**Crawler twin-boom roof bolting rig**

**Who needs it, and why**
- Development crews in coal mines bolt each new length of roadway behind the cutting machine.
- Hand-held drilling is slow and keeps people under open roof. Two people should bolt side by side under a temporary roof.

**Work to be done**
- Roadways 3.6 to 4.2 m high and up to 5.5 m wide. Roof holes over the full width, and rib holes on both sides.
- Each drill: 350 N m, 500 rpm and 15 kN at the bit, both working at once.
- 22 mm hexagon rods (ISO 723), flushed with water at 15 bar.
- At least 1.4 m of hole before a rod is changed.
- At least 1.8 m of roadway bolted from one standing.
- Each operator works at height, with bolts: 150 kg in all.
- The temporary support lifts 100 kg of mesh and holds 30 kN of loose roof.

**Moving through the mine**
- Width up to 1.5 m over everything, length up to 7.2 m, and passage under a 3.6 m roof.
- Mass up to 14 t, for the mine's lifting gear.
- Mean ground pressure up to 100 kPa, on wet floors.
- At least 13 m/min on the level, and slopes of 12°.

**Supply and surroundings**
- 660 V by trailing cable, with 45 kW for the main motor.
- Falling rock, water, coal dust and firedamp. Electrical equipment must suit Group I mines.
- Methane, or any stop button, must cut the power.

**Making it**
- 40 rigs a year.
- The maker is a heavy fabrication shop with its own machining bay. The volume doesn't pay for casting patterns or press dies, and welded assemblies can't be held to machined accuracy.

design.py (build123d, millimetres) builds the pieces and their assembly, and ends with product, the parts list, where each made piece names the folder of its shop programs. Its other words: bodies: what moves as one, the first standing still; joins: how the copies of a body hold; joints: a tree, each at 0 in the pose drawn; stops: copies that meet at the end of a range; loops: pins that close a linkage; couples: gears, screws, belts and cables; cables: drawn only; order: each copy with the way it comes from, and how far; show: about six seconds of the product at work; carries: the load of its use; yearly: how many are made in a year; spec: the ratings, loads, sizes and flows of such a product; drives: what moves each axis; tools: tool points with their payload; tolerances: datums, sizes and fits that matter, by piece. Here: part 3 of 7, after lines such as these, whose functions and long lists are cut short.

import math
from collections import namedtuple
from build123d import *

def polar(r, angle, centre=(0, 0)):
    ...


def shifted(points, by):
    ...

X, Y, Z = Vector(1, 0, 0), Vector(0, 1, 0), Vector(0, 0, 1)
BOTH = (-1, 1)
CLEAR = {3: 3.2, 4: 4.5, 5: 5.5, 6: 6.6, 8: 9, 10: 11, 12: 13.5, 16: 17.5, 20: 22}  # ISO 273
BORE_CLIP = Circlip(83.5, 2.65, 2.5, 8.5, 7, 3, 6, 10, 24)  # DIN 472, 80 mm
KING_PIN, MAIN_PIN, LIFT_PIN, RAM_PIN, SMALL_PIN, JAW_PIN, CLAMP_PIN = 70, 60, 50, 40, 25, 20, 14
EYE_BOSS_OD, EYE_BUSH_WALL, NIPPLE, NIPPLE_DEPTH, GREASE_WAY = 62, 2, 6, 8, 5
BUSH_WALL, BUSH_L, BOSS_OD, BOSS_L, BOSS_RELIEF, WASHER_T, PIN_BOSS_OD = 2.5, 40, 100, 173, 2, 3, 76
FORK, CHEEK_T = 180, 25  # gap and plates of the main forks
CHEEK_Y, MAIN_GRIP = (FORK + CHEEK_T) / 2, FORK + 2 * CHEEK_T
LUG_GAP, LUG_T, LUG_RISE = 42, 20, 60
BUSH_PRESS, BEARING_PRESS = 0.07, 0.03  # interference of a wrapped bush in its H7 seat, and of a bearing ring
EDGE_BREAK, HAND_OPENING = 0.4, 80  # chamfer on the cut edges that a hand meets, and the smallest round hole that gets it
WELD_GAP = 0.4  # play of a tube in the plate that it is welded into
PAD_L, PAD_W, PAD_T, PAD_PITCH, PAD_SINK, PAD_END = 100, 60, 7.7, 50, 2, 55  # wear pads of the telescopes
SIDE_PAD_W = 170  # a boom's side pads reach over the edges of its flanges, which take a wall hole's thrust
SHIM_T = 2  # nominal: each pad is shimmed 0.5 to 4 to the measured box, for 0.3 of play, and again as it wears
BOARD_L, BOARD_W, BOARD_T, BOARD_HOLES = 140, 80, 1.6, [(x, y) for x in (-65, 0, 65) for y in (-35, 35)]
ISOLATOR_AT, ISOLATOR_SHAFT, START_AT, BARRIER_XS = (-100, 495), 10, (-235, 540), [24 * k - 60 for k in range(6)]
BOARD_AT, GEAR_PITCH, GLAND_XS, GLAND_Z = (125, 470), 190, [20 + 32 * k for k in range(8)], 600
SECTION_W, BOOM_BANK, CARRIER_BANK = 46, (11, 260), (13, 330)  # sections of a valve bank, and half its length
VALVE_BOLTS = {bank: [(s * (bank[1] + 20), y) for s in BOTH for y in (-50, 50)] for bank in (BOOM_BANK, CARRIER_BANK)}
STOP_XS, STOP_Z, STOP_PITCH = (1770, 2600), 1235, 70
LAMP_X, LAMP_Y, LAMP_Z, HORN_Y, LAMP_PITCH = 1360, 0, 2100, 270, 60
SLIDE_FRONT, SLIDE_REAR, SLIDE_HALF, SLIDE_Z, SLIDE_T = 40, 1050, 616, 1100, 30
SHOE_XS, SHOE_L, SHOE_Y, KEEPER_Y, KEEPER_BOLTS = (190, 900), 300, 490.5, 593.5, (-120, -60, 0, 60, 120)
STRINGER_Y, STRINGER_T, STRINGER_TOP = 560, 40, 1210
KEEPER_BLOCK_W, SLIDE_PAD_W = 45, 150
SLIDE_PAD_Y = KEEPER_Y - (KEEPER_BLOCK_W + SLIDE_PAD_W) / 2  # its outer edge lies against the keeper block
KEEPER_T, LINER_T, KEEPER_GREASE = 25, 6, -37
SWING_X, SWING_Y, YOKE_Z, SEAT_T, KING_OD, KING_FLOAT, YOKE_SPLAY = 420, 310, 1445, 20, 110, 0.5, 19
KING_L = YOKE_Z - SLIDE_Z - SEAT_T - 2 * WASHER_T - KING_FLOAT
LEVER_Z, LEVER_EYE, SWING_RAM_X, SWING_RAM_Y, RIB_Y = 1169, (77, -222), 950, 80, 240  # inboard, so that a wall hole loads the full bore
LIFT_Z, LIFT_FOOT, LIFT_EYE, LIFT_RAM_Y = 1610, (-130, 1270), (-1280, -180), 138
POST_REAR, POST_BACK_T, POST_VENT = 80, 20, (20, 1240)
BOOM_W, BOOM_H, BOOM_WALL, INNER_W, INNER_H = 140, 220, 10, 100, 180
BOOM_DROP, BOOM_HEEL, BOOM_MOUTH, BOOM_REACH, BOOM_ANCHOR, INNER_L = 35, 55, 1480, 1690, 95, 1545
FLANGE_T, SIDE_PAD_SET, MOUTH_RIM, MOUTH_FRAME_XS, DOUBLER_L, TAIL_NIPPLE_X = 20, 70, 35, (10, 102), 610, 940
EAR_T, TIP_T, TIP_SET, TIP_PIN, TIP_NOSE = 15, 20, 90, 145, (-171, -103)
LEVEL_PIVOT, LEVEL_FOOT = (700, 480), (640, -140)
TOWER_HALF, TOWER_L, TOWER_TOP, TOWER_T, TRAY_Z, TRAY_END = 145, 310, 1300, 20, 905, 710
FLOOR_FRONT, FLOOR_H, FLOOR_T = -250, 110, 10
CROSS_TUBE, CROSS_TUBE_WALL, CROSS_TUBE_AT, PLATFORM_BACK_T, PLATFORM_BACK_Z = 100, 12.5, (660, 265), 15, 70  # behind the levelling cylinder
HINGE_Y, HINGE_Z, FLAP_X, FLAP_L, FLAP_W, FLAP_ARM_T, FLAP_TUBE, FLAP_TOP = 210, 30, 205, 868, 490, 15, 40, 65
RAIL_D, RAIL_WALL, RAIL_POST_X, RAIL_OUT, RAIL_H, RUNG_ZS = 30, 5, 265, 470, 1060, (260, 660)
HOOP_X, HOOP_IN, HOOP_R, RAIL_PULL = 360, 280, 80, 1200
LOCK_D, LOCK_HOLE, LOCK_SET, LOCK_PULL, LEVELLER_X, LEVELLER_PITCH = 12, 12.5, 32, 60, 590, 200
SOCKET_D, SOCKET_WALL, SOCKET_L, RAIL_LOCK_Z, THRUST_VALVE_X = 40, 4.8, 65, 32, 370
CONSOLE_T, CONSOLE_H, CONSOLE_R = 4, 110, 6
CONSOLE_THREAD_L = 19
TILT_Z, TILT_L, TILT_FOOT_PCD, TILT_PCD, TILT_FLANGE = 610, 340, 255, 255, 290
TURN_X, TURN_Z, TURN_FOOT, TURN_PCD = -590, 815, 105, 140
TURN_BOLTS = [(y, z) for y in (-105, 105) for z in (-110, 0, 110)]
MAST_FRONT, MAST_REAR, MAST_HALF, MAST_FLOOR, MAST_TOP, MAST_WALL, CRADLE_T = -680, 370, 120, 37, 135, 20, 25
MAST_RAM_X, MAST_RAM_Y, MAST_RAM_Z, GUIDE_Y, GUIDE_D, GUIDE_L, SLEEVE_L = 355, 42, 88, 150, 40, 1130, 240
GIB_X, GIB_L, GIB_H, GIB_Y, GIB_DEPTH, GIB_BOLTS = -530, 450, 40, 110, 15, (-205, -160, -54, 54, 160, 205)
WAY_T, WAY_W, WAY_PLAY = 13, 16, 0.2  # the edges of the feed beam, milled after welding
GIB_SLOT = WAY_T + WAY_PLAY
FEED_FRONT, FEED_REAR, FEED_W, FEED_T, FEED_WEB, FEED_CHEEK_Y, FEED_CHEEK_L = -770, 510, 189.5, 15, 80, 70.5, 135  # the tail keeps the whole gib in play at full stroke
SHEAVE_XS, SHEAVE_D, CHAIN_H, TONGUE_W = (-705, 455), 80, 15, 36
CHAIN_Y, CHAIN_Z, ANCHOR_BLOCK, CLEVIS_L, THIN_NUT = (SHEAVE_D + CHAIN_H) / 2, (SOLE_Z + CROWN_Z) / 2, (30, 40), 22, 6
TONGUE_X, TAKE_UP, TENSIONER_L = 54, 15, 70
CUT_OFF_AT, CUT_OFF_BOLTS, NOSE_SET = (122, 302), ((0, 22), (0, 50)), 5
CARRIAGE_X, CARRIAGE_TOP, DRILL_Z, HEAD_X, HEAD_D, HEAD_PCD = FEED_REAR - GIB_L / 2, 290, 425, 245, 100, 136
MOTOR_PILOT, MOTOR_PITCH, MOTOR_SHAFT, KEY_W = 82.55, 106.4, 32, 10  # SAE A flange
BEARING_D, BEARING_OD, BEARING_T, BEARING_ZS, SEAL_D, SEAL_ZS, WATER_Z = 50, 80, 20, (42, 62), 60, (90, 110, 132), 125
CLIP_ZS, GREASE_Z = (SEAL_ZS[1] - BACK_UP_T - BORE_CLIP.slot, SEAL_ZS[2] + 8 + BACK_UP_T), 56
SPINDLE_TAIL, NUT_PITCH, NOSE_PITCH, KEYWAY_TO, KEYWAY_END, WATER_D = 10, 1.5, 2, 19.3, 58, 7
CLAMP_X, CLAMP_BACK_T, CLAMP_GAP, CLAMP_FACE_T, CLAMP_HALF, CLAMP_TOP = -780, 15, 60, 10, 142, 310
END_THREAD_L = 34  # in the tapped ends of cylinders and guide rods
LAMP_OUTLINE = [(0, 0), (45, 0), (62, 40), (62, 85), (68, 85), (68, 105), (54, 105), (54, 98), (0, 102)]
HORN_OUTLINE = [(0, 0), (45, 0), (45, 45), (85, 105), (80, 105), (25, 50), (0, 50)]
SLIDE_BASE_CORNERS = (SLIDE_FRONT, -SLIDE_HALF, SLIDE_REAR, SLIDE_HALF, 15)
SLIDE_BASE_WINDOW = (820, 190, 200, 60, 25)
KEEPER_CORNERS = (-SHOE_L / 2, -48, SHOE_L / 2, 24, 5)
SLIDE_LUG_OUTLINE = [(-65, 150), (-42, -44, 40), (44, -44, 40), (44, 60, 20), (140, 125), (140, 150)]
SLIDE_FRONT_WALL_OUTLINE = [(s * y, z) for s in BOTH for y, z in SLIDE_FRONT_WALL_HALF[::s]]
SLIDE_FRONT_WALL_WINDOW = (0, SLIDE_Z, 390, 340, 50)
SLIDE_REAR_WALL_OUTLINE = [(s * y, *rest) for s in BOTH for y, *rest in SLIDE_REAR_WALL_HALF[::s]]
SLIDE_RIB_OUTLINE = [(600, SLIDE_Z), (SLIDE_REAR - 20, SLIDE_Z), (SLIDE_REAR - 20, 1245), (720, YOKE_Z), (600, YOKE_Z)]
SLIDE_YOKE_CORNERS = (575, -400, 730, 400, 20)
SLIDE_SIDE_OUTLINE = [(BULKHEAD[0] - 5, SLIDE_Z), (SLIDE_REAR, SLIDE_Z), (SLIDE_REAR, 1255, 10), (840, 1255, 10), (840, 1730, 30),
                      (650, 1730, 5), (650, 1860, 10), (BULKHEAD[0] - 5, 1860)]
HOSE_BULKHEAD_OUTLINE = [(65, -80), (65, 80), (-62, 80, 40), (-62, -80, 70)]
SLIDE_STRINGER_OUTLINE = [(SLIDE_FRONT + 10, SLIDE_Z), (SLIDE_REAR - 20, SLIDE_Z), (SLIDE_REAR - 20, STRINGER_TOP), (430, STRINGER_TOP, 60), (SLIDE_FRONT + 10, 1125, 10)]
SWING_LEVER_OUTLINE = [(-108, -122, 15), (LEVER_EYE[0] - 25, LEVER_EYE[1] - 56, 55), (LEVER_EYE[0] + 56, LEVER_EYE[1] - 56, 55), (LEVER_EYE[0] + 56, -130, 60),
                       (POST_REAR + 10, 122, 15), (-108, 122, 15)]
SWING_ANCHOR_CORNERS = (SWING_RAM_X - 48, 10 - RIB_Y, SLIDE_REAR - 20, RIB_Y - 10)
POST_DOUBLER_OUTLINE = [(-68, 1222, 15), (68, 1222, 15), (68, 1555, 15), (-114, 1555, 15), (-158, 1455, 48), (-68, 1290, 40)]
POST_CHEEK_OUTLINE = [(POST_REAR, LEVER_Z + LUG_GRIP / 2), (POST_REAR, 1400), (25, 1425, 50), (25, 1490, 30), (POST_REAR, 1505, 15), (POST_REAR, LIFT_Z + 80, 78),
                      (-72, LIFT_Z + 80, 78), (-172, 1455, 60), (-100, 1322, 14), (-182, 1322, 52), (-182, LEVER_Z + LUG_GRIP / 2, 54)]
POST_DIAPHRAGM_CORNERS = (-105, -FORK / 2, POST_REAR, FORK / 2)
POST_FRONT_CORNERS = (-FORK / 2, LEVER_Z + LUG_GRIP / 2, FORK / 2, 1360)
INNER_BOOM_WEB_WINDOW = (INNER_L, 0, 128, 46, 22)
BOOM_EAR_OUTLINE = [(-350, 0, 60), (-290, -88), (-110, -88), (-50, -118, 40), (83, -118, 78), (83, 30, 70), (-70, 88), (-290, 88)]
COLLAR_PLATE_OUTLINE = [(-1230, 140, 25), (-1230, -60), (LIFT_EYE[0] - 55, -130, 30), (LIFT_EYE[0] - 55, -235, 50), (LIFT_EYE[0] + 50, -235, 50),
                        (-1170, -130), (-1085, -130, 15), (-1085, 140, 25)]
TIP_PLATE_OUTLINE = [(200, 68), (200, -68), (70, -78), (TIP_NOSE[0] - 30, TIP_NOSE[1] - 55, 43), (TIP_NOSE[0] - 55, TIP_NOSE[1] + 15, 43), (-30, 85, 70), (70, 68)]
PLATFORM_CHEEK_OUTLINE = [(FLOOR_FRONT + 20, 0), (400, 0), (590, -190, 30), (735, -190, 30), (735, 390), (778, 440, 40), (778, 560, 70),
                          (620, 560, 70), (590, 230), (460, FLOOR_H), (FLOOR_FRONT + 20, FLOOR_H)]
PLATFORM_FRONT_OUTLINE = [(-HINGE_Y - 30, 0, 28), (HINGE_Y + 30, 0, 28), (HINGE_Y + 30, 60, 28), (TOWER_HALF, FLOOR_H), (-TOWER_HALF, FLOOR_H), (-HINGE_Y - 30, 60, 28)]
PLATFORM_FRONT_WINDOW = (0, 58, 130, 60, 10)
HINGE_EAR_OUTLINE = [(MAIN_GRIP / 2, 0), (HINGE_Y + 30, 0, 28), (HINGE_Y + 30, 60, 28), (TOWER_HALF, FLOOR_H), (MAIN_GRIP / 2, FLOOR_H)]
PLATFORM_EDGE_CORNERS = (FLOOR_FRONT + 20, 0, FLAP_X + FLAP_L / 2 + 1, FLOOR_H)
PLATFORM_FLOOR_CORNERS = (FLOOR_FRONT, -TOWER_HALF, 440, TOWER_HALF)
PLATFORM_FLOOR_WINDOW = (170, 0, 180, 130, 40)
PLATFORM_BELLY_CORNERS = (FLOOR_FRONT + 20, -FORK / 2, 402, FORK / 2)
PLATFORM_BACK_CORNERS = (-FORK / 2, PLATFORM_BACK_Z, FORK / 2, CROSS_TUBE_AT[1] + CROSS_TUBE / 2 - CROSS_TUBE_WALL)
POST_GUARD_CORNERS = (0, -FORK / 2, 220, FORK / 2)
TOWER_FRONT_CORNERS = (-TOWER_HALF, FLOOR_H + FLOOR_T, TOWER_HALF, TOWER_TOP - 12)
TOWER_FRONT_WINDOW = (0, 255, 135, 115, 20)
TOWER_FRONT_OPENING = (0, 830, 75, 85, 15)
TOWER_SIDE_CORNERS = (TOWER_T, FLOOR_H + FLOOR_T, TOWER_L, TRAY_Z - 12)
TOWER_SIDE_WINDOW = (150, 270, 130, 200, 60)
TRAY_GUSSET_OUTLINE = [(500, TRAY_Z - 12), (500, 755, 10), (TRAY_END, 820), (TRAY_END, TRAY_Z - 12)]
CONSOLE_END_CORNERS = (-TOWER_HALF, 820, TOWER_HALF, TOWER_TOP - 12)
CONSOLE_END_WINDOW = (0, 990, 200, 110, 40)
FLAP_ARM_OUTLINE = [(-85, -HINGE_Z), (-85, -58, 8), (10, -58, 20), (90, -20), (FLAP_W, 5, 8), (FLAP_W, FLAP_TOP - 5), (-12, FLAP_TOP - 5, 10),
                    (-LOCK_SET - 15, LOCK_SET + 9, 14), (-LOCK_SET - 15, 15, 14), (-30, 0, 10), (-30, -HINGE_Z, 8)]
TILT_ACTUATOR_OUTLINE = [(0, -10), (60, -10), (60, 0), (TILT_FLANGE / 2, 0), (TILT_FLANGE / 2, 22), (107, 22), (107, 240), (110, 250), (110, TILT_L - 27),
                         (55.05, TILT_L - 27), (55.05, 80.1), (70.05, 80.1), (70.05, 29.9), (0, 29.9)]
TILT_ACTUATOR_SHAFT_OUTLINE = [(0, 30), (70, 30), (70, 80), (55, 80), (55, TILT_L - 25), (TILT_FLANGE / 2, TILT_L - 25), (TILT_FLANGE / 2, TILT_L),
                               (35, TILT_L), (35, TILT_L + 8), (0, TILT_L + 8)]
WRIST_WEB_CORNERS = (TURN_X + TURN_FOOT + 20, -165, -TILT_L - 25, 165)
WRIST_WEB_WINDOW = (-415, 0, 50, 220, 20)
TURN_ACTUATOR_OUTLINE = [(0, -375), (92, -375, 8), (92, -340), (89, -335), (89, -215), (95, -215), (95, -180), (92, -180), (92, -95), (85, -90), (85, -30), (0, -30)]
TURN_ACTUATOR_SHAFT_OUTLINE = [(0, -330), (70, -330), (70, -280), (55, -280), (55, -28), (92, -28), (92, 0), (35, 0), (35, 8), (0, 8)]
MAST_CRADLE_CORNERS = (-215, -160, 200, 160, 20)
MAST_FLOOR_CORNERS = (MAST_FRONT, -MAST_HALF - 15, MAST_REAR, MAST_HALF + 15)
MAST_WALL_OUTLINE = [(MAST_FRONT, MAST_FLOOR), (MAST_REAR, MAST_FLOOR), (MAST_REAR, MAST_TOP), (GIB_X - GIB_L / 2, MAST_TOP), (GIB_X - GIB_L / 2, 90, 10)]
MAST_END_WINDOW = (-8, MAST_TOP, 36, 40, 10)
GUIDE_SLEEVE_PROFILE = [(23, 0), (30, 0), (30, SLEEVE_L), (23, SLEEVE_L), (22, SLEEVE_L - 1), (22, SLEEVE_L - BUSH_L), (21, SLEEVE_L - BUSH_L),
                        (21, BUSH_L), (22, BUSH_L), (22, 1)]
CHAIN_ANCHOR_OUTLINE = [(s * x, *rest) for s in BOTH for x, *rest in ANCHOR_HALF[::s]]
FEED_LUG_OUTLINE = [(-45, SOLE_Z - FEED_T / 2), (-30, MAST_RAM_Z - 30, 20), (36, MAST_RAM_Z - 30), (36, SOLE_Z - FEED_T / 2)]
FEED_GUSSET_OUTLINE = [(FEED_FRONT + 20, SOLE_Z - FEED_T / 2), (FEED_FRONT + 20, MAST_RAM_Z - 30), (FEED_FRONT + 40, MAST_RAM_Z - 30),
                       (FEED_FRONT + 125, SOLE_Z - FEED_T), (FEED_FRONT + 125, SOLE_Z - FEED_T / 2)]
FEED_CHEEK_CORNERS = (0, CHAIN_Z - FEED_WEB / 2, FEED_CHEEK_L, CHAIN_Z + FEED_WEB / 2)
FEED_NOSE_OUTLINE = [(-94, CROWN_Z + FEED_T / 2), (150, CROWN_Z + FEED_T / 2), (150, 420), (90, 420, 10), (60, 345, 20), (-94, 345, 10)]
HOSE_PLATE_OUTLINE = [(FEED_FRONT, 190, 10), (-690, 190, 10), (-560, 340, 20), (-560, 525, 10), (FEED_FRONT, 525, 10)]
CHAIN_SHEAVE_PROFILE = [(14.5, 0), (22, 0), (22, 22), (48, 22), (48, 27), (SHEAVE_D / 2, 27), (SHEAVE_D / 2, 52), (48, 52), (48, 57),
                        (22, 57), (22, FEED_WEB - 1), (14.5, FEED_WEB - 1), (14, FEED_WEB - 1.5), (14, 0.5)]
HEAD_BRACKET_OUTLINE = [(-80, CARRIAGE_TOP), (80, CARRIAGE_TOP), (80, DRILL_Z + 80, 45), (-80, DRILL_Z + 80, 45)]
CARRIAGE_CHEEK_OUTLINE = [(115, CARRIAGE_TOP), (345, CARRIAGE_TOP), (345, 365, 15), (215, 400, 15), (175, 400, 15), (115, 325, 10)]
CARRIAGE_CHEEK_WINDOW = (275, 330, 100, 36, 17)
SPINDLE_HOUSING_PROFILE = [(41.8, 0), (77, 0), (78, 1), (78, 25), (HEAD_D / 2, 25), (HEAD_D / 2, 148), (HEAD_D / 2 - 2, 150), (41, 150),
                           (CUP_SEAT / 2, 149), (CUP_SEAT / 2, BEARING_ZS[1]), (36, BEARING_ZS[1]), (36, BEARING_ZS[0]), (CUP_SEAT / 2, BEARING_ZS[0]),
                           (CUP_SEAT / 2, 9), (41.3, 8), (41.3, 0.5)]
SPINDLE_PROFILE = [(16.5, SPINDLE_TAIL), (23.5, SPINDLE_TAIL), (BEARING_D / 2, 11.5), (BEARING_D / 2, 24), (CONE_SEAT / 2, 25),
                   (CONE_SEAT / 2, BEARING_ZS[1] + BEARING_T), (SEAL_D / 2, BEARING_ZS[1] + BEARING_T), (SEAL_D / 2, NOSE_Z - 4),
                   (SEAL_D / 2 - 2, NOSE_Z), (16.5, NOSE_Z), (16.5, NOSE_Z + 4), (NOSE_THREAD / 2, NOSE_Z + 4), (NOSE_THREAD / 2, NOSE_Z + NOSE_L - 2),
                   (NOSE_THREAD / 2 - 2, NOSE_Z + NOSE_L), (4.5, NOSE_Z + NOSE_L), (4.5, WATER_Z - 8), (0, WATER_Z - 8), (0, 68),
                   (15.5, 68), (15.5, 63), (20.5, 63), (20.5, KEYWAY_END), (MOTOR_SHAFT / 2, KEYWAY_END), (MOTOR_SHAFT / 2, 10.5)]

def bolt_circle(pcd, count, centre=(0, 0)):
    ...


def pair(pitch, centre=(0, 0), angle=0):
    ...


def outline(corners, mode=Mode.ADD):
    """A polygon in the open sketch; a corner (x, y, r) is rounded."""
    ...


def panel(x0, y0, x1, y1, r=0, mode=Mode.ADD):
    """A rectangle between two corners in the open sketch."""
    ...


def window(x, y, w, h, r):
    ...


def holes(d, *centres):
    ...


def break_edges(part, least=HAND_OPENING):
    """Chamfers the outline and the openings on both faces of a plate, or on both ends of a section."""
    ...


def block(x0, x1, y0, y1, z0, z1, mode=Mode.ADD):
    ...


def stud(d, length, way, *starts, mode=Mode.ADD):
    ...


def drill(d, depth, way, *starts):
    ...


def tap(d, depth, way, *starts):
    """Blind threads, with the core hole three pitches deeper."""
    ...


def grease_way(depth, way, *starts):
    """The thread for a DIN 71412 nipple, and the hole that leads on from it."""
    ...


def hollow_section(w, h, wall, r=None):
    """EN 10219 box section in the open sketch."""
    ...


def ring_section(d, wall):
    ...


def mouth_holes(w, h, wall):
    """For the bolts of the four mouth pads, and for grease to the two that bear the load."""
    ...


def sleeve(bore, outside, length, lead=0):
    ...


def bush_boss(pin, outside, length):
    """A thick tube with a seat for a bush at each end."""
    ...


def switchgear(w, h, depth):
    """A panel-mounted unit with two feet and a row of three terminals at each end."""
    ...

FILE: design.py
def make_isolator():
    with BuildPart() as part:
        add(switchgear(150, 150, 120))
        Box(ISOLATOR_SHAFT + 0.4, ISOLATOR_SHAFT + 0.4, 70, mode=Mode.SUBTRACT)  # takes the handle's shaft
    return part.part


def make_safety_barrier():
    with BuildPart() as part:
        block(-75, 75, -60, 60, 0, 100)
        block(-GEAR_PITCH / 2 - 12, GEAR_PITCH / 2 + 12, -25, 25, 0, 8)
        stud(14, 15, Y, *[(x, 60, z) for x in BARRIER_XS for z in (20, 85)])  # the two rows of terminals lie 50 apart
        drill(CLEAR[8], 8, Z, *pair(GEAR_PITCH))
    return part.part


def make_control_supply():
    return switchgear(150, 140, 130)


def make_stop_board():
    # Stop-circuit relay and the fused feeds of lamps and horn
    with BuildPart() as part:
        with BuildSketch():
            Rectangle(BOARD_L, BOARD_W)
            holes(CLEAR[3], *BOARD_HOLES)
        extrude(amount=BOARD_T)
    return part.part


def make_stop_button():
    with BuildPart() as part:
        with BuildSketch():
            RectangleRounded(56, 100, 8)
            holes(CLEAR[5], *pair(STOP_PITCH, angle=90))
        extrude(amount=8)
        block(-26, 26, -26, 26, 8, 30)
        stud(22, 12, Z, (0, 0, 30))  # the head is drawn fixed, released
        stud(40, 14, Z, (0, 0, 42))
        fillet(part.edges().group_by(Axis.Z)[-1], 6)
    return part.part


def make_lamp():
    with BuildPart() as part:
        with BuildSketch(Plane.XZ):
            outline(LAMP_OUTLINE)
        revolve(axis=Axis.Z)
        drill(8, 15, Z, *pair(LAMP_PITCH))
    return part.part


def make_horn():
    with BuildPart() as part:
        with BuildSketch(Plane.XZ):
            outline(HORN_OUTLINE)
        revolve(axis=Axis.Z)
        drill(8, 15, Z, *pair(LAMP_PITCH))
    return part.part


def make_methane_sensor():
    with BuildPart() as part:
        block(-50, 50, -30, 30, 0, 60)
        stud(36, 30, Z, (0, 0, 60))
        drill(8, 15, Z, *pair(LAMP_PITCH))
    return part.part


# ---------------------------------------------------------------- boom slide and swing posts
def make_slide_base():
    # Carries both booms along the deck rails
    with BuildPart() as part:
        with BuildSketch():
            panel(*SLIDE_BASE_CORNERS)
            holes(KING_PIN, *pair(2 * SWING_Y, (SWING_X, 0), 90))
            x, y, *size = SLIDE_BASE_WINDOW
            for s in BOTH:
                window(x, s * y, *size)  # hose way
        extrude(amount=SLIDE_T / 2, both=True)
        break_edges(part)
        grease_way(SLIDE_T, -Z, *[(x, s * SHOE_Y, SLIDE_T / 2) for x in SHOE_XS for s in BOTH])
    return part.part


def make_slide_packer():
    # Seat of a slide pad
    with BuildPart() as part:
        with BuildSketch():
            Rectangle(SHOE_L, 130)
            holes(8, *pair(200))
            holes(CLEAR[6], (0, 0))  # grease
        extrude(amount=25 / 2, both=True)
    return part.part


def make_slide_pad():
    # Runs on the rail and against the guide bar, whose thrust it passes on to the keeper block
    with BuildPart() as part:
        with BuildSketch(Plane.YZ):
            with Locations((SLIDE_PAD_Y - SHOE_Y, 0)):
                Rectangle(SLIDE_PAD_W, 15)
        extrude(amount=SHOE_L)
        with Locations(*[(x, y, 7.5) for x, y in pair(200, (SHOE_L / 2, 0))]):
            CounterSinkHole(CLEAR[8] / 2, 8.96 + PAD_SINK, counter_sink_angle=90)
        drill(CLEAR[6], 15, Z, (SHOE_L / 2, 0, -7.5))  # grease
    return part.part


def make_keeper_block():
    # Reaches down past the rail's edge and backs the pad, against which it is set for welding
    with BuildPart() as part:
        with BuildSketch(Plane.YZ):
            Rectangle(KEEPER_BLOCK_W, 71)
        extrude(amount=SHOE_L)
        tap(16, 30, Z, *[(SHOE_L / 2 + x, 0, -35.5) for x in KEEPER_BOLTS])
    return part.part


def make_keeper():
    # Hooks under the rail
    with BuildPart() as part:
        with BuildSketch():
            panel(*KEEPER_CORNERS)
            holes(CLEAR[16], *[(x, 0) for x in KEEPER_BOLTS])
        extrude(amount=KEEPER_T / 2, both=True)
        grease_way(KEEPER_T, Z, (0, KEEPER_GREASE, -KEEPER_T / 2))
    return part.part


def make_keeper_liner():
    # Clamped on a keeper; the booms' moment slides on it
    with BuildPart() as part:
        with BuildSketch():
            panel(*KEEPER_CORNERS)
            holes(CLEAR[16], *[(x, 0) for x in KEEPER_BOLTS])
            holes(CLEAR[8], (0, KEEPER_GREASE))
        extrude(amount=LINER_T / 2, both=True)
    return part.part


def make_slide_lug():
    # Takes the slide cylinder's rod
    with BuildPart() as part:
        with BuildSketch():
            outline(SLIDE_LUG_OUTLINE)
            holes(RAM_PIN, (0, 0))
        extrude(amount=LUG_T / 2, both=True)
    return part.part


def make_slide_front_wall():
    # Carries the yoke; the swing cylinders pass under its arch. Its feet reach out to the stringers
    with BuildPart() as part:
        with BuildSketch():
            outline(SLIDE_FRONT_WALL_OUTLINE)
            window(*SLIDE_FRONT_WALL_WINDOW)
        extrude(amount=20 / 2, both=True)
    return part.part


def make_slide_rear_wall():
    # The swing cylinders push against it, and it carries the ribs' pull out to the keepers
    with BuildPart() as part:
        with BuildSketch():
            outline(SLIDE_REAR_WALL_OUTLINE)
        extrude(amount=20 / 2, both=True)
        break_edges(part)
    return part.part


def make_swing_anchor():
    # Two of these span from rib to rib and take the eyes of both swing cylinders
    with BuildPart() as part:
        with BuildSketch():
            panel(*SWING_ANCHOR_CORNERS)
            holes(LIFT_PIN, *pair(2 * SWING_RAM_Y, (SWING_RAM_X, 0), 90))
        extrude(amount=LUG_T / 2, both=True)
    return part.part


def make_slide_rib():
    # Braces the yoke against the booms' weight
    with BuildPart() as part:
        with BuildSketch():
            outline(SLIDE_RIB_OUTLINE)
        extrude(amount=20 / 2, both=True)
        break_edges(part)
    return part.part


def make_slide_yoke():
    # Holds the upper ends of both king pins
    with BuildPart() as part:
        with BuildSketch():
            panel(*SLIDE_YOKE_CORNERS)
            for s in BOTH:
                with Locations(polar(110, -s * YOKE_SPLAY, (SWING_X, s * SWING_Y))):
                    SlotCenterToCenter(220, 140, rotation=-s * YOKE_SPLAY)
            holes(KING_PIN, *pair(2 * SWING_Y, (SWING_X, 0), 90))
        extrude(amount=SLIDE_T / 2, both=True)
        break_edges(part)
    return part.part


def make_slide_side():
    # The stepped plate that shields the hoses at a boom's root
    with BuildPart() as part:
        with BuildSketch():
            outline(SLIDE_SIDE_OUTLINE)
        extrude(amount=10 / 2, both=True)
        break_edges(part)
    return part.part


def make_hose_bulkhead():
    # A boom's hose bundle starts here
    with BuildPart() as part:
        with BuildSketch():
            outline(HOSE_BULKHEAD_OUTLINE)
            holes(100, (0, 0))
        extrude(amount=10 / 2, both=True)
    return part.part


def make_king_seat():
    return sleeve(KING_PIN, 130, SEAT_T)


def make_slide_stringer():
    # Carries the booms' moment out to the front shoe
    with BuildPart() as part:
        with BuildSketch():
            outline(SLIDE_STRINGER_OUTLINE)
        extrude(amount=STRINGER_T / 2, both=True)
        break_edges(part)
    return part.part


def make_king_boss():
    return bush_boss(KING_PIN, KING_OD, KING_L)


def make_pivot_boss():
    return bush_boss(MAIN_PIN, BOSS_OD, BOSS_L)


def make_thrust_washer():
    # Lies between a boss and its fork; picked from 2 to 4 thick to suit the welded gap
    with BuildPart() as part:
        with BuildSketch():
            Circle(BOSS_OD / 2)
            holes(MAIN_PIN + 0.5, (0, 0))
        extrude(amount=WASHER_T / 2, both=True)
    return part.part


def make_main_bush():
    return sleeve(MAIN_PIN, MAIN_PIN + 2 * BUSH_WALL + BUSH_PRESS, BUSH_L, 0.5)


def make_king_washer():
    # Lies under and over a king boss; the upper one is picked from 1 to 5 thick to suit the welded gap
    with BuildPart() as part:
        with BuildSketch():
            Circle(KING_OD / 2)
            holes(KING_PIN + 0.5, (0, 0))
        extrude(amount=WASHER_T / 2, both=True)
    return part.part


def make_king_bush():
    return sleeve(KING_PIN, KING_PIN + 2 * BUSH_WALL + BUSH_PRESS, BUSH_L, 0.5)


def make_swing_lever():
    # Two of these form the foot of a swing post and the fork for its cylinder
    with BuildPart() as part:
        with BuildSketch():
            outline(SWING_LEVER_OUTLINE)
            holes(KING_OD + WELD_GAP, (0, 0))
            holes(LIFT_PIN, LEVER_EYE)
        extrude(amount=LUG_T / 2, both=True)
        break_edges(part)
    return part.part


def make_post_cheek():
    # Carries the boom's pivot and the feet of the lift cylinders
    with BuildPart() as part:
        with BuildSketch():
            outline(POST_CHEEK_OUTLINE)
            holes(MAIN_PIN, (0, LIFT_Z))
            holes(PIN_BOSS_OD + WELD_GAP, LIFT_FOOT)
        extrude(amount=CHEEK_T / 2, both=True)
        break_edges(part)
    return part.part


def make_post_doubler():
    # Backs a cheek and bridges its notch for the yoke, against the side thrust of a wall hole
    with BuildPart() as part:
        with BuildSketch():
            outline(POST_DOUBLER_OUTLINE)
        extrude(amount=CHEEK_T / 2, both=True)
        break_edges(part)
    return part.part


def make_post_diaphragm():
    # Ties the cheeks to the top of the king boss
    with BuildPart() as part:
        with BuildSketch():
            panel(*POST_DIAPHRAGM_CORNERS)
            holes(KING_OD + WELD_GAP, (0, 0))
        extrude(amount=20 / 2, both=True)
    return part.part


def make_post_front():
    # Closes the swing post
    with BuildPart() as part:
        with BuildSketch():
            panel(*POST_FRONT_CORNERS)
        extrude(amount=20 / 2, both=True)
    return part.part


def make_post_back():
    # Makes the swing post a closed box, which takes the swing's torque
    with BuildPart() as part:
        with BuildSketch():
            panel(*POST_FRONT_CORNERS)
            holes(POST_VENT[0], (0, POST_VENT[1]))
        extrude(amount=POST_BACK_T / 2, both=True)
    return part.part


# ---------------------------------------------------------------- booms
def make_outer_boom():
    # Drawn from its mouth
    with BuildPart() as part:
        with BuildSketch():
            hollow_section(BOOM_W, BOOM_H, BOOM_WALL)
        extrude(amount=BOOM_MOUTH - BOOM_HEEL)
        break_edges(part)
        mouth_holes(BOOM_W, BOOM_H, BOOM_WALL)
        drill(NIPPLE, BOOM_WALL, -Y, (0, BOOM_H / 2, TAIL_NIPPLE_X))  # greases the tail pad as it passes
        drill(RAM_PIN, BOOM_W, X, (-BOOM_W / 2, 0, BOOM_MOUTH - BOOM_ANCHOR))
    return part.part


def make_mouth_frame():
    # Keeps the mouth of an outer box square under its pads
    with BuildPart() as part:
        with BuildSketch():
            RectangleRounded(BOOM_W + 2 * MOUTH_RIM, BOOM_H + 2 * MOUTH_RIM, 2 * BOOM_WALL + MOUTH_RIM)
            window(0, 0, BOOM_W + WELD_GAP, BOOM_H + WELD_GAP, 2 * BOOM_WALL)
        extrude(amount=EAR_T / 2, both=True)
    return part.part


def make_box_doubler():
    # Backs the top of an outer box where the tail pad presses at long reach
    with BuildPart() as part:
        with BuildSketch():
            panel(0, -BOOM_W / 2, DOUBLER_L, BOOM_W / 2)
        extrude(amount=EAR_T / 2, both=True)
    return part.part


def make_inner_boom_flange():
    # Top and bottom of the welded inner boom, drawn from its tip
    with BuildPart() as part:
        with BuildSketch():
            panel(0, -INNER_W / 2, INNER_L, INNER_W / 2)
            holes(8, *pair(PAD_PITCH, (INNER_L - PAD_END, 0)))
        extrude(amount=FLANGE_T / 2, both=True)
        break_edges(part)
    return part.part


def make_inner_boom_web():
    # Its slotted tail passes the telescope cylinder's pin, so that the pads stay 315 apart at full reach
    with BuildPart() as part:
        with BuildSketch():
            panel(0, FLANGE_T - INNER_H / 2, INNER_L, INNER_H / 2 - FLANGE_T)
            window(*INNER_BOOM_WEB_WINDOW)
            holes(8, *pair(PAD_PITCH, (INNER_L - PAD_END - SIDE_PAD_SET, 0)))
            holes(RAM_PIN, (TIP_PIN - TIP_SET, 0))
        extrude(amount=BOOM_WALL / 2, both=True)
    return part.part


def make_boom_ear():
    # Laps the outer boom's heel and carries its boss
    with BuildPart() as part:
        with BuildSketch():
            outline(BOOM_EAR_OUTLINE)
            holes(BOSS_OD + WELD_GAP, (0, -BOOM_DROP))
            holes(62, (-BOOM_ANCHOR, 0))  # room for the head and circlip of the telescope cylinder's pin
        extrude(amount=EAR_T / 2, both=True)
        break_edges(part)
    return part.part


def make_collar_plate():
    # Brings the lift cylinders' force into the outer boom
    with BuildPart() as part:
        with BuildSketch():
            outline(COLLAR_PLATE_OUTLINE)
            holes(PIN_BOSS_OD + WELD_GAP, LIFT_EYE)
        extrude(amount=EAR_T / 2, both=True)
        break_edges(part)
    return part.part


def make_collar_strap():
    # Joins the collar plates under the boom
    with BuildPart() as part:
        with BuildSketch():
            Rectangle(110, BOOM_W)
        extrude(amount=EAR_T / 2, both=True)
    return part.part


def make_pin_boss():
    # Carries the pin of both lift cylinders, which a set screw locks
    with BuildPart() as part:
        with BuildSketch(Plane.YZ):
            ring_section(PIN_BOSS_OD, (PIN_BOSS_OD - LIFT_PIN) / 2)
        extrude(amount=MAIN_GRIP)
        drill(8, PIN_BOSS_OD / 2, -Z, (MAIN_GRIP / 2, 0, PIN_BOSS_OD / 2))
    return part.part

def make_tip_plate():
    # Carries the platform's pivot; the levelling cylinder pulls on its nose
    with BuildPart() as part:
        with BuildSketch():
            outline(TIP_PLATE_OUTLINE)
            holes(BOSS_OD + WELD_GAP, (0, 0))
            holes(RAM_PIN, (TIP_PIN, 0), TIP_NOSE)
        extrude(amount=TIP_T / 2, both=True)
        break_edges(part)
    return part.part


def mouth_pad(width):
    # Screwed inside the mouth of an outer box
    with BuildPart() as part:
        with BuildSketch():
            RectangleRounded(PAD_L, width, 5)
            holes(8, *pair(PAD_PITCH))
            holes(CLEAR[8], (0, 0))  # grease
        extrude(amount=PAD_T)
    return part.part


def make_mouth_pad():
    return mouth_pad(PAD_W)


def make_wide_mouth_pad():
    return mouth_pad(SIDE_PAD_W)


def tail_pad(width):
    # A wear pad for the tail of an inner box; the screw heads lie under its face
    with BuildPart() as part:
        with BuildSketch():
            RectangleRounded(PAD_L, width, 5)
        extrude(amount=PAD_T)
        with Locations(*[(x, y, PAD_T) for x, y in pair(PAD_PITCH)]):
            CounterSinkHole(CLEAR[8] / 2, 8.96 + PAD_SINK, counter_sink_angle=90)
    return part.part


def make_tail_pad():
    return tail_pad(PAD_W)


def make_wide_tail_pad():
    return tail_pad(SIDE_PAD_W)


def pad_shim(width):
    # Sets the play of a wear pad
    with BuildPart() as part:
        with BuildSketch():
            RectangleRounded(PAD_L, width, 5)
            holes(CLEAR[8], (0, 0), *pair(PAD_PITCH))
        extrude(amount=SHIM_T / 2, both=True)
    return part.part


def make_pad_shim():
    return pad_shim(PAD_W)


def make_wide_pad_shim():
    return pad_shim(SIDE_PAD_W)


# ---------------------------------------------------------------- platforms
def make_platform_cheek():
    # Floor beam and rear post in one
    with BuildPart() as part:
        with BuildSketch():
            outline(PLATFORM_CHEEK_OUTLINE)
            holes(MAIN_PIN, LEVEL_PIVOT)
            holes(RAM_PIN, LEVEL_FOOT)
        extrude(amount=CHEEK_T / 2, both=True)
        break_edges(part)
    return part.part


def make_platform_front():
    # The floor's front bar, with a hinge ear at each end
    with BuildPart() as part:
        with BuildSketch():
            outline(PLATFORM_FRONT_OUTLINE)
            window(*PLATFORM_FRONT_WINDOW)
            holes(SMALL_PIN, *pair(2 * HINGE_Y, (0, HINGE_Z)))
        extrude(amount=20 / 2, both=True)
        break_edges(part)
    return part.part


def make_hinge_ear():
    # The rear hinge of a flap
    with BuildPart() as part:
        with BuildSketch():
            outline(HINGE_EAR_OUTLINE)
            holes(SMALL_PIN, (HINGE_Y, HINGE_Z))
            holes(LOCK_HOLE, (HINGE_Y - LOCK_SET, HINGE_Z + LOCK_SET))
        extrude(amount=20 / 2, both=True)
    return part.part


def make_platform_edge():
    # The heels of a lowered flap bear under it
    with BuildPart() as part:
        with BuildSketch():
            panel(*PLATFORM_EDGE_CORNERS)
        extrude(amount=20 / 2, both=True)
        break_edges(part)
    return part.part


def make_platform_floor():
    # The tower stands on it
    with BuildPart() as part:
        with BuildSketch():
            panel(*PLATFORM_FLOOR_CORNERS)
            window(*PLATFORM_FLOOR_WINDOW)  # hose way
        extrude(amount=FLOOR_T / 2, both=True)
        break_edges(part)
    return part.part


def make_platform_belly():
    # Closes the floor from below
    with BuildPart() as part:
        with BuildSketch():
            panel(*PLATFORM_BELLY_CORNERS)
        extrude(amount=8 / 2, both=True)
    return part.part


def make_platform_tube():
    # Ties the cheeks of the rear post, which the side thrust of a wall hole turns against each other
    with BuildPart() as part:
        with BuildSketch(Plane.YZ):
            hollow_section(CROSS_TUBE, CROSS_TUBE, CROSS_TUBE_WALL)
        extrude(amount=FORK)
    return part.part


def make_platform_back():
    # Closes the rear post, from its tube down to the floor
    with BuildPart() as part:
        with BuildSketch():
            panel(*PLATFORM_BACK_CORNERS)
        extrude(amount=PLATFORM_BACK_T / 2, both=True)
    return part.part


def make_post_guard():
    # Slopes down ahead of the levelling cylinder's foot
    with BuildPart() as part:
        with BuildSketch():
            panel(*POST_GUARD_CORNERS)
            holes(18, *pair(110, (70, 0), 90))  # drains
        extrude(amount=8 / 2, both=True)
    return part.part


def make_tower_front():
    # Carries the wrist
    with BuildPart() as part:
        with BuildSketch():
            panel(*TOWER_FRONT_CORNERS)
            window(*TOWER_FRONT_WINDOW)
            window(*TOWER_FRONT_OPENING)
            holes(16, *bolt_circle(TILT_FOOT_PCD, 8, (0, TILT_Z)))
            holes(120.5, (0, TILT_Z))  # the actuator's pilot
        extrude(amount=TOWER_T / 2, both=True)
        break_edges(part)
        for s in BOTH:
            tap(8, CONSOLE_THREAD_L, X * -s, (s * TOWER_HALF, TOWER_TOP - 70, 0))
    return part.part


def make_tower_side():
    # Braces the tower; hoses are reached through its openings
    with BuildPart() as part:
        with BuildSketch():
            panel(*TOWER_SIDE_CORNERS)
            holes(160, (170, 705))
            window(*TOWER_SIDE_WINDOW)
        extrude(amount=12 / 2, both=True)
        break_edges(part)
    return part.part


def make_valve_tray():
    # Carries the boom's valve bank
    with BuildPart() as part:
        with BuildSketch():
            panel(TOWER_T, -TOWER_HALF, TRAY_END, TOWER_HALF)
            holes(10, *shifted(VALVE_BOLTS[BOOM_BANK], ((TOWER_T + TRAY_END) / 2, 0)))
            holes(CLEAR[8], *[p for x in (LEVELLER_X, THRUST_VALVE_X) for p in pair(LEVELLER_PITCH, (x, 0), 90)])
        extrude(amount=12 / 2, both=True)
        break_edges(part)
    return part.part


def make_self_levelling_valve():
    with BuildPart() as part:
        block(-115, 115, -35, 35, 0, 50)
        stud(24, 20, Z, (0, 0, 50))  # adjuster
        drill(8, 15, Z, *pair(LEVELLER_PITCH))
    return part.part


def make_thrust_valve():
    with BuildPart() as part:
        block(-115, 115, -35, 35, 0, 60)
        stud(24, 30, Z, *[(x, 0, 60) for x in (-75, -25, 25, 75)])  # two reducing and two pilot-operated cartridges
        drill(8, 15, Z, *pair(LEVELLER_PITCH))
    return part.part


def make_tray_gusset():
    # Stiffens the tray's overhang
    with BuildPart() as part:
        with BuildSketch():
            outline(TRAY_GUSSET_OUTLINE)
        extrude(amount=12 / 2, both=True)
    return part.part


def make_console_end():
    # Closes the valve console and carries its stop button
    with BuildPart() as part:
        with BuildSketch():
            panel(*CONSOLE_END_CORNERS)
            holes(5, *pair(STOP_PITCH, (0, 1180), 90))
            holes(22, (0, 1180))
            window(*CONSOLE_END_WINDOW)  # hose way
        extrude(amount=TOWER_T / 2, both=True)
        break_edges(part)
        for s in BOTH:
            tap(8, CONSOLE_THREAD_L, X * -s, (s * TOWER_HALF, TOWER_TOP - 70, 0))
    return part.part


def make_console_hood():
    # A folded guard over the valve levers
    with BuildPart() as part:
        with BuildSketch():
            out = TOWER_HALF + CONSOLE_T
            outline([(-out, -CONSOLE_H), (out, -CONSOLE_H), (out, 0, CONSOLE_R + CONSOLE_T), (-out, 0, CONSOLE_R + CONSOLE_T)])
            outline([(-TOWER_HALF, -CONSOLE_H), (TOWER_HALF, -CONSOLE_H), (TOWER_HALF, -CONSOLE_T, CONSOLE_R), (-TOWER_HALF, -CONSOLE_T, CONSOLE_R)], Mode.SUBTRACT)
        extrude(amount=TRAY_END + TOWER_T)
        break_edges(part)
        chamfer(part.edges().filter_by(Axis.Z).group_by(Axis.Y)[0], EDGE_BREAK)
        drill(CLEAR[8] + 1.5, 2 * out, X, *[(-out, -70, z) for z in (TOWER_T / 2, TRAY_END + TOWER_T / 2)])
    return part.part


def make_flap_arm():
    # End member of a flap; its heel stops it level
    with BuildPart() as part:
        with BuildSketch():
            outline(FLAP_ARM_OUTLINE)
            holes(SMALL_PIN, (0, 0))
            holes(CLEAR[LOCK_D], *pair(2 * LOCK_SET, (0, LOCK_SET)))  # locked raised and lowered
        extrude(amount=FLAP_ARM_T / 2, both=True)
        break_edges(part)
    return part.part


def make_flap_lock_pin():
    with BuildPart() as part:
        stud(LOCK_D, 51, -Z, (0, 0, 0))  # its two balls are drawn retracted
        chamfer(part.edges().sort_by(Axis.Z)[0], 1.8)
        stud(17, 3, Z, (0, 0, 0))
        with BuildSketch(Plane.XY.offset(3)):
            SlotOverall(50, 19)
        extrude(amount=18)
        stud(10, 26, Z, (0, 0, 0))
    return part.part


def make_flap_bearer():
    # Runs from arm to arm
    with BuildPart() as part:
        with BuildSketch(Plane.YZ):
            hollow_section(FLAP_TUBE, FLAP_TUBE, 3)
        extrude(amount=FLAP_L - 2 * FLAP_ARM_T)
    return part.part


def make_flap_rib():
    # Runs from bearer to bearer
    with BuildPart() as part:
        with BuildSketch(Plane.YZ):
            hollow_section(FLAP_TUBE, FLAP_TUBE, 3)
        extrude(amount=FLAP_W - 2 * FLAP_TUBE - 50)
    return part.part


def make_flap_tread():
    with BuildPart() as opening:  # one diamond, with its broken edges
        with BuildSketch() as diamond:
            Polygon((-27, 0), (0, -17), (27, 0), (0, 17))
        extrude(amount=-5 / 2)
        with BuildSketch(Plane.XY.offset(-5 / 2)):
            offset(diamond.sketch, EDGE_BREAK, kind=Kind.INTERSECTION)
        extrude(amount=EDGE_BREAK, taper=45)
        mirror(about=Plane.XY)
    with BuildPart() as part:
        with BuildSketch():
            panel(-FLAP_L / 2, 5, FLAP_L / 2, FLAP_W)
        extrude(amount=5 / 2, both=True)
        break_edges(part)
        for columns, rows in ((5, 7), (4, 6)):
            with Locations(*pair(440, (0, 270))):
                with GridLocations(74, 48, columns, rows):
                    add(opening.part, mode=Mode.SUBTRACT)
    return part.part


def make_rail_socket():
    # A guard rail post stands in it
    with BuildPart() as part:
        with BuildSketch(Plane.YZ):
            ring_section(SOCKET_D, SOCKET_WALL)
        extrude(amount=SOCKET_L)
        drill(LOCK_HOLE, SOCKET_D, Z, (RAIL_LOCK_Z, 0, -SOCKET_D / 2))
    return part.part


def make_rail_post():
    # Upright of the guard rail
    with BuildPart() as part:
        with BuildSketch(Plane.YZ):
            ring_section(RAIL_D, RAIL_WALL)
        extrude(amount=RAIL_H - RAIL_D / 2)
        drill(CLEAR[LOCK_D], RAIL_D, Z, (RAIL_LOCK_Z, 0, -RAIL_D / 2))
    return part.part


def make_rail_rung():
    # Knee rail
    with BuildPart() as part:
        with BuildSketch(Plane.YZ):
            ring_section(21, 2.5)
        extrude(amount=2 * RAIL_POST_X - RAIL_D)
    return part.part


def make_rail_hoop():
    # The top rail, which turns in round the operator at both ends
    with BuildPart() as part:
        with BuildLine():
            FilletPolyline((-HOOP_X, -HOOP_IN), (-HOOP_X, 0), (HOOP_X, 0), (HOOP_X, -HOOP_IN), radius=HOOP_R)
        with BuildSketch(Plane((-HOOP_X, -HOOP_IN, 0), z_dir=Y)):
            Circle(RAIL_D / 2)
            Circle(RAIL_D / 2 - RAIL_WALL, mode=Mode.SUBTRACT)
        sweep()
    return part.part


def make_rail_plug():
    with BuildPart() as part:
        stud(RAIL_D, 4, Z, (0, 0, 0))
        fillet(part.edges().group_by(Axis.Z)[-1], 3)
        stud(RAIL_D - 2 * RAIL_WALL + BUSH_PRESS, 14, -Z, (0, 0, 0))  # its ribs are drawn as one shank
    return part.part


# ---------------------------------------------------------------- wrists
def make_tilt_actuator():
    with BuildPart() as part:
        with BuildSketch(Plane.XZ):
            outline(TILT_ACTUATOR_OUTLINE)
        revolve(axis=Axis.Z)
        block(-30, 30, 97, 137, 100, 200)  # valve block
        drill(CLEAR[16], 22, Z, *bolt_circle(TILT_FOOT_PCD, 8))
    return part.part


def make_tilt_actuator_shaft():
    with BuildPart() as part:
        with BuildSketch(Plane.XZ):
            outline(TILT_ACTUATOR_SHAFT_OUTLINE)
        revolve(axis=Axis.Z)
        drill(CLEAR[16], 25, -Z, *[(x, y, TILT_L) for x, y in bolt_circle(TILT_PCD, 12)])
    return part.part


def make_wrist_disc():
    # Bolts to the tilt actuator's flange
    with BuildPart() as part:
        with BuildSketch():
            Circle(TILT_FLANGE / 2)
            holes(16, *bolt_circle(TILT_PCD, 12))
            holes(70.5, (0, 0))
        extrude(amount=25 / 2, both=True)
    return part.part


def make_wrist_web():
    # Joins disc and seat
    with BuildPart() as part:
        with BuildSketch():
            panel(*WRIST_WEB_CORNERS)
            window(*WRIST_WEB_WINDOW)
        extrude(amount=20 / 2, both=True)
        break_edges(part)
    return part.part


def make_wrist_seat():
    # The turn actuator's feet bolt to it
    with BuildPart() as part:
        with BuildSketch():
            RectangleRounded(260, 350, 15)
            holes(16, *TURN_BOLTS)
        extrude(amount=20 / 2, both=True)
        break_edges(part)
    return part.part


def make_turn_actuator():
    with BuildPart() as part:
        with BuildSketch(Plane.XZ):
            outline(TURN_ACTUATOR_OUTLINE)
        revolve(axis=Axis.Z)
        block(TURN_FOOT - 22, TURN_FOOT, -128, 128, -350, -60)
        block(50, TURN_FOOT, -55, 55, -330, -70)
        block(-112, -70, -35, 35, -290, -190)  # valve block
        stud(22, 40, -Z, (-98, -18, -290), (-98, 18, -290))
        stud(16, 8, -Z, *[(x, y, -375) for x, y in bolt_circle(TURN_PCD, 8)])  # screws of the end cap
        for s in BOTH:
            stud(20, 20, Y * s, (0, s * 82, -130), (0, s * 79, -300))  # bleed plugs
        drill(110.1, 300, -Z, (0, 0, -30))
        drill(140.1, 50.2, -Z, (0, 0, -279.9))
        drill(CLEAR[16], 22, -X, *[(TURN_FOOT, y, z + TILT_Z - TURN_Z) for y, z in TURN_BOLTS])
    return part.part


def make_turn_actuator_shaft():
    with BuildPart() as part:
        with BuildSketch(Plane.XZ):
            outline(TURN_ACTUATOR_SHAFT_OUTLINE)
        revolve(axis=Axis.Z)
        drill(16, 25, -Z, *bolt_circle(TURN_PCD, 8))
    return part.part


# ---------------------------------------------------------------- masts
def make_mast_cradle():
    # Bolts to the turn actuator's flange
    with BuildPart() as part:
        with BuildSketch():
            panel(*MAST_CRADLE_CORNERS)
            holes(CLEAR[16], *bolt_circle(TURN_PCD, 8))
            holes(70.5, (0, 0))
        extrude(amount=CRADLE_T / 2, both=True)
        break_edges(part)
    return part.part


def make_mast_floor():
    # Underside of the mast
    with BuildPart() as part:
        with BuildSketch():
            panel(*MAST_FLOOR_CORNERS)
            holes(180, (0, 0))
        extrude(amount=(MAST_FLOOR - CRADLE_T) / 2, both=True)
        break_edges(part)
    return part.part


def make_mast_wall():
    # Carries a gib and a guide sleeve
    with BuildPart() as part:
        with BuildSketch():
            outline(MAST_WALL_OUTLINE)
        extrude(amount=MAST_WALL / 2, both=True)
        break_edges(part)
        tap(10, 24, -Y, *[(GIB_X + x, MAST_TOP, 0) for x in GIB_BOLTS])
    return part.part


def make_mast_end():
    # Both mast cylinders push against it
    with BuildPart() as part:
        with BuildSketch():
            panel(MAST_WALL - MAST_HALF, MAST_FLOOR, MAST_HALF - MAST_WALL, MAST_TOP)
            holes(CLEAR[16], *pair(2 * MAST_RAM_Y, (0, MAST_RAM_Z)))
            window(*MAST_END_WINDOW)  # hose way
        extrude(amount=MAST_WALL / 2, both=True)
    return part.part


def make_guide_sleeve():
    # A guide rod of the top plate slides in its two bushes
    with BuildPart() as part:
        with BuildSketch(Plane.XZ):
            outline(GUIDE_SLEEVE_PROFILE)
        revolve(axis=Axis.Z)
    return part.part


def make_guide_bush():
    return sleeve(GUIDE_D + 0.1, 44 + BUSH_PRESS, BUSH_L, 0.4)


def make_guide_rod():
    # Carries the top plate
    with BuildPart() as part:
        stud(GUIDE_D, GUIDE_L, X, (0, 0, 0))
        tap(16, END_THREAD_L, X, (0, 0, 0))
    return part.part


def make_gib():
    # A slotted bronze guide that embraces one edge of the feed beam
    with BuildPart() as part:
        block(-GIB_L / 2, GIB_L / 2, -30, 15, -GIB_H / 2, GIB_H / 2)
        block(-GIB_L / 2, GIB_L / 2, -30, GIB_DEPTH - 30, -GIB_SLOT / 2, GIB_SLOT / 2, Mode.SUBTRACT)
        drill(CLEAR[10], GIB_H, Z, *[(x, 0, -GIB_H / 2) for x in GIB_BOLTS])
        grease_way(45 - GIB_DEPTH, -Y, (0, 15, 0))
    return part.part


def make_chain_anchor():
    # Reaches in from a gib to the leaf chains
    with BuildPart() as part:
        with BuildSketch():
            outline(CHAIN_ANCHOR_OUTLINE)
            holes(CLEAR[10], *[(x, 0) for x in GIB_BOLTS])
        extrude(amount=25 / 2, both=True)
        break_edges(part)
    return part.part


def make_anchor_block():
    # A chain tensioner passes through it; the nut behind draws it up, and the thin nut locks it
    with BuildPart() as part:
        with BuildSketch(Plane.YZ):
            Rectangle(*ANCHOR_BLOCK)
        extrude(amount=TONGUE_W)
        drill(CLEAR[12], TONGUE_W, X, (0, 0, CHAIN_Z - MAST_TOP - GIB_H - ANCHOR_BLOCK[1] / 2))
    return part.part


def make_chain_tensioner():
    with BuildPart() as part:
        block(-11, 11, -7, 7, 0, CLEVIS_L)
        stud(12, TENSIONER_L, -Z, (0, 0, 0))
        stud(6, 23, X, (-11.5, 0, CLEVIS_L - 7))
    return part.part


def make_thin_nut_m12():
    with BuildPart() as part:
        with BuildSketch():
            RegularPolygon(9, 6, major_radius=False)
            holes(12, (0, 0))
        extrude(amount=THIN_NUT)
    return part.part


def make_nut_m12():
    with BuildPart() as part:
        with BuildSketch():
            RegularPolygon(9, 6, major_radius=False)
            holes(12, (0, 0))
        extrude(amount=10.8)
    return part.part


def make_feed_flange():
    # Sole and crown of the feed beam; the gibs run on its milled edges, which stay bright
    with BuildPart() as part:
        with BuildSketch():
            panel(FEED_FRONT, -FEED_W / 2, FEED_REAR, FEED_W / 2)
            holes(SMALL_PIN, *[(x, 0) for x in SHEAVE_XS])
        extrude(amount=FEED_T / 2, both=True)
        for s in BOTH:
            for k in BOTH:
                block(FEED_FRONT, FEED_REAR, s * (FEED_W / 2 - WAY_W), s * FEED_W / 2, k * WAY_T / 2, k * FEED_T / 2, Mode.SUBTRACT)
        rows, levels = part.edges().filter_by(Axis.X).group_by(Axis.Y), part.edges().group_by(Axis.Z)
        chamfer([*rows[0], *rows[-1], *levels[0], *levels[-1]], EDGE_BREAK)
    return part.part


def make_feed_web():
    # Lies between the two runs of the chain
    with BuildPart() as part:
        with BuildSketch(Plane.YZ):
            hollow_section(60, FEED_WEB, 6)
        extrude(amount=SHEAVE_XS[1] - SHEAVE_XS[0] - 120)
    return part.part


def make_feed_lug():
    # The feed cylinder's rod pushes here
    with BuildPart() as part:
        with BuildSketch():
            outline(FEED_LUG_OUTLINE)
            holes(CLEAR[16], (0, MAST_RAM_Z))
        extrude(amount=20 / 2, both=True)
    return part.part


def make_feed_gusset():
    # Braces the feed lug, under a cheek
    with BuildPart() as part:
        with BuildSketch():
            outline(FEED_GUSSET_OUTLINE)
        extrude(amount=FEED_T / 2, both=True)
    return part.part


def make_feed_cheek():
    # Ties sole to crown beside a sheave, and guards its nip
    with BuildPart() as part:
        with BuildSketch():
            panel(*FEED_CHEEK_CORNERS)
        extrude(amount=FEED_T / 2, both=True)
    return part.part


def make_feed_nose():
    # Stands on the beam's front end and carries hose plate and cut-off valve
    with BuildPart() as part:
        with BuildSketch():
            outline(FEED_NOSE_OUTLINE)
            holes(CLEAR[12], CUT_OFF_AT)
            holes(CLEAR[8], *shifted(CUT_OFF_BOLTS, CUT_OFF_AT))
        extrude(amount=20 / 2, both=True)
    return part.part


def make_hose_plate():
    # The hoses to the drill head are coupled here, halfway along their travel
    with BuildPart() as part:
        with BuildSketch():
            outline(HOSE_PLATE_OUTLINE)
        extrude(amount=12 / 2, both=True)
        break_edges(part)
    return part.part


def make_feed_cut_off_valve():
    with BuildPart() as part:
        block(-23, 23, -9, 62, 0, 70)
        stud(10, FEED_FRONT + NOSE_SET + 20 - CLAMP_X - 0.5, -Z, (0, 0, 0))  # the plunger is drawn fixed, pressed in by the top plate
        drill(8, 14, Z, *CUT_OFF_BOLTS)
    return part.part


def make_chain_sheave():
    # Turns the leaf chain at each end of the feed beam
    with BuildPart() as part:
        with BuildSketch(Plane.XZ):
            outline(CHAIN_SHEAVE_PROFILE)
        revolve(axis=Axis.Z)
    return part.part


def make_sheave_bush():
    return sleeve(SMALL_PIN, 28 + BUSH_PRESS, 25, 0.3)


def make_carriage_plate():
    # Rides on the feed beam's crown
    with BuildPart() as part:
        with BuildSketch():
            RectangleRounded(GIB_L, 2 * GIB_Y + 34, 8)
            holes(10, *[(x, s * GIB_Y) for x in GIB_BOLTS for s in BOTH])
        extrude(amount=20 / 2, both=True)
        break_edges(part)
        chamfer([wire.edge() for wire in part.faces().sort_by(Axis.Z)[-1].inner_wires()], EDGE_BREAK)  # the threads lie open on top
    return part.part


def make_head_bracket():
    # Holds the spindle housing
    with BuildPart() as part:
        with BuildSketch():
            outline(HEAD_BRACKET_OUTLINE)
            holes(HEAD_D + 0.5, (0, DRILL_Z))
            holes(CLEAR[10], *bolt_circle(HEAD_PCD, 4, (0, DRILL_Z)))
        extrude(amount=25 / 2, both=True)
    return part.part


def make_carriage_cheek():
    # Braces the head bracket against the thrust
    with BuildPart() as part:
        with BuildSketch():
            outline(CARRIAGE_CHEEK_OUTLINE)
            window(*CARRIAGE_CHEEK_WINDOW)
        extrude(amount=12 / 2, both=True)
    return part.part


def make_spindle_housing():
    # Holds the bearings, the grease seal and the water swivel; the motor's SAE A pilot enters its flange
    with BuildPart() as part:
        with BuildSketch(Plane.XZ):
            outline(SPINDLE_HOUSING_PROFILE)
        revolve(axis=Axis.Z)
        drill(BORE_CLIP.groove, BORE_CLIP.slot, Z, *[(0, 0, z) for z in CLIP_ZS])  # DIN 472 grooves
        drill(6, 15, -X, (HEAD_D / 2, 0, GREASE_Z))
        tap(12, 18, Z, *pair(MOTOR_PITCH))
        drill(10, 25, Z, *bolt_circle(HEAD_PCD, 4))
        drill(10, 12, -Y, (0, HEAD_D / 2, WATER_Z))  # water inlet
        drill(5.5, 12, Y, (0, -HEAD_D / 2, 101.5))  # drain between grease and water
    return part.part


def make_spindle():
    # Keyed on the motor's shaft; water passes through its nose to the rod
    with BuildPart() as part:
        with BuildSketch(Plane.XZ):
            outline(SPINDLE_PROFILE)
        revolve(axis=Axis.Z)
        block(0, KEYWAY_TO, -KEY_W / 2, KEY_W / 2, SPINDLE_TAIL, KEYWAY_END, Mode.SUBTRACT)  # DIN 6885 keyway, slotted into a relief
        drill(WATER_D, SEAL_D / 2, -Y, (0, SEAL_D / 2, WATER_Z))
    return part.part
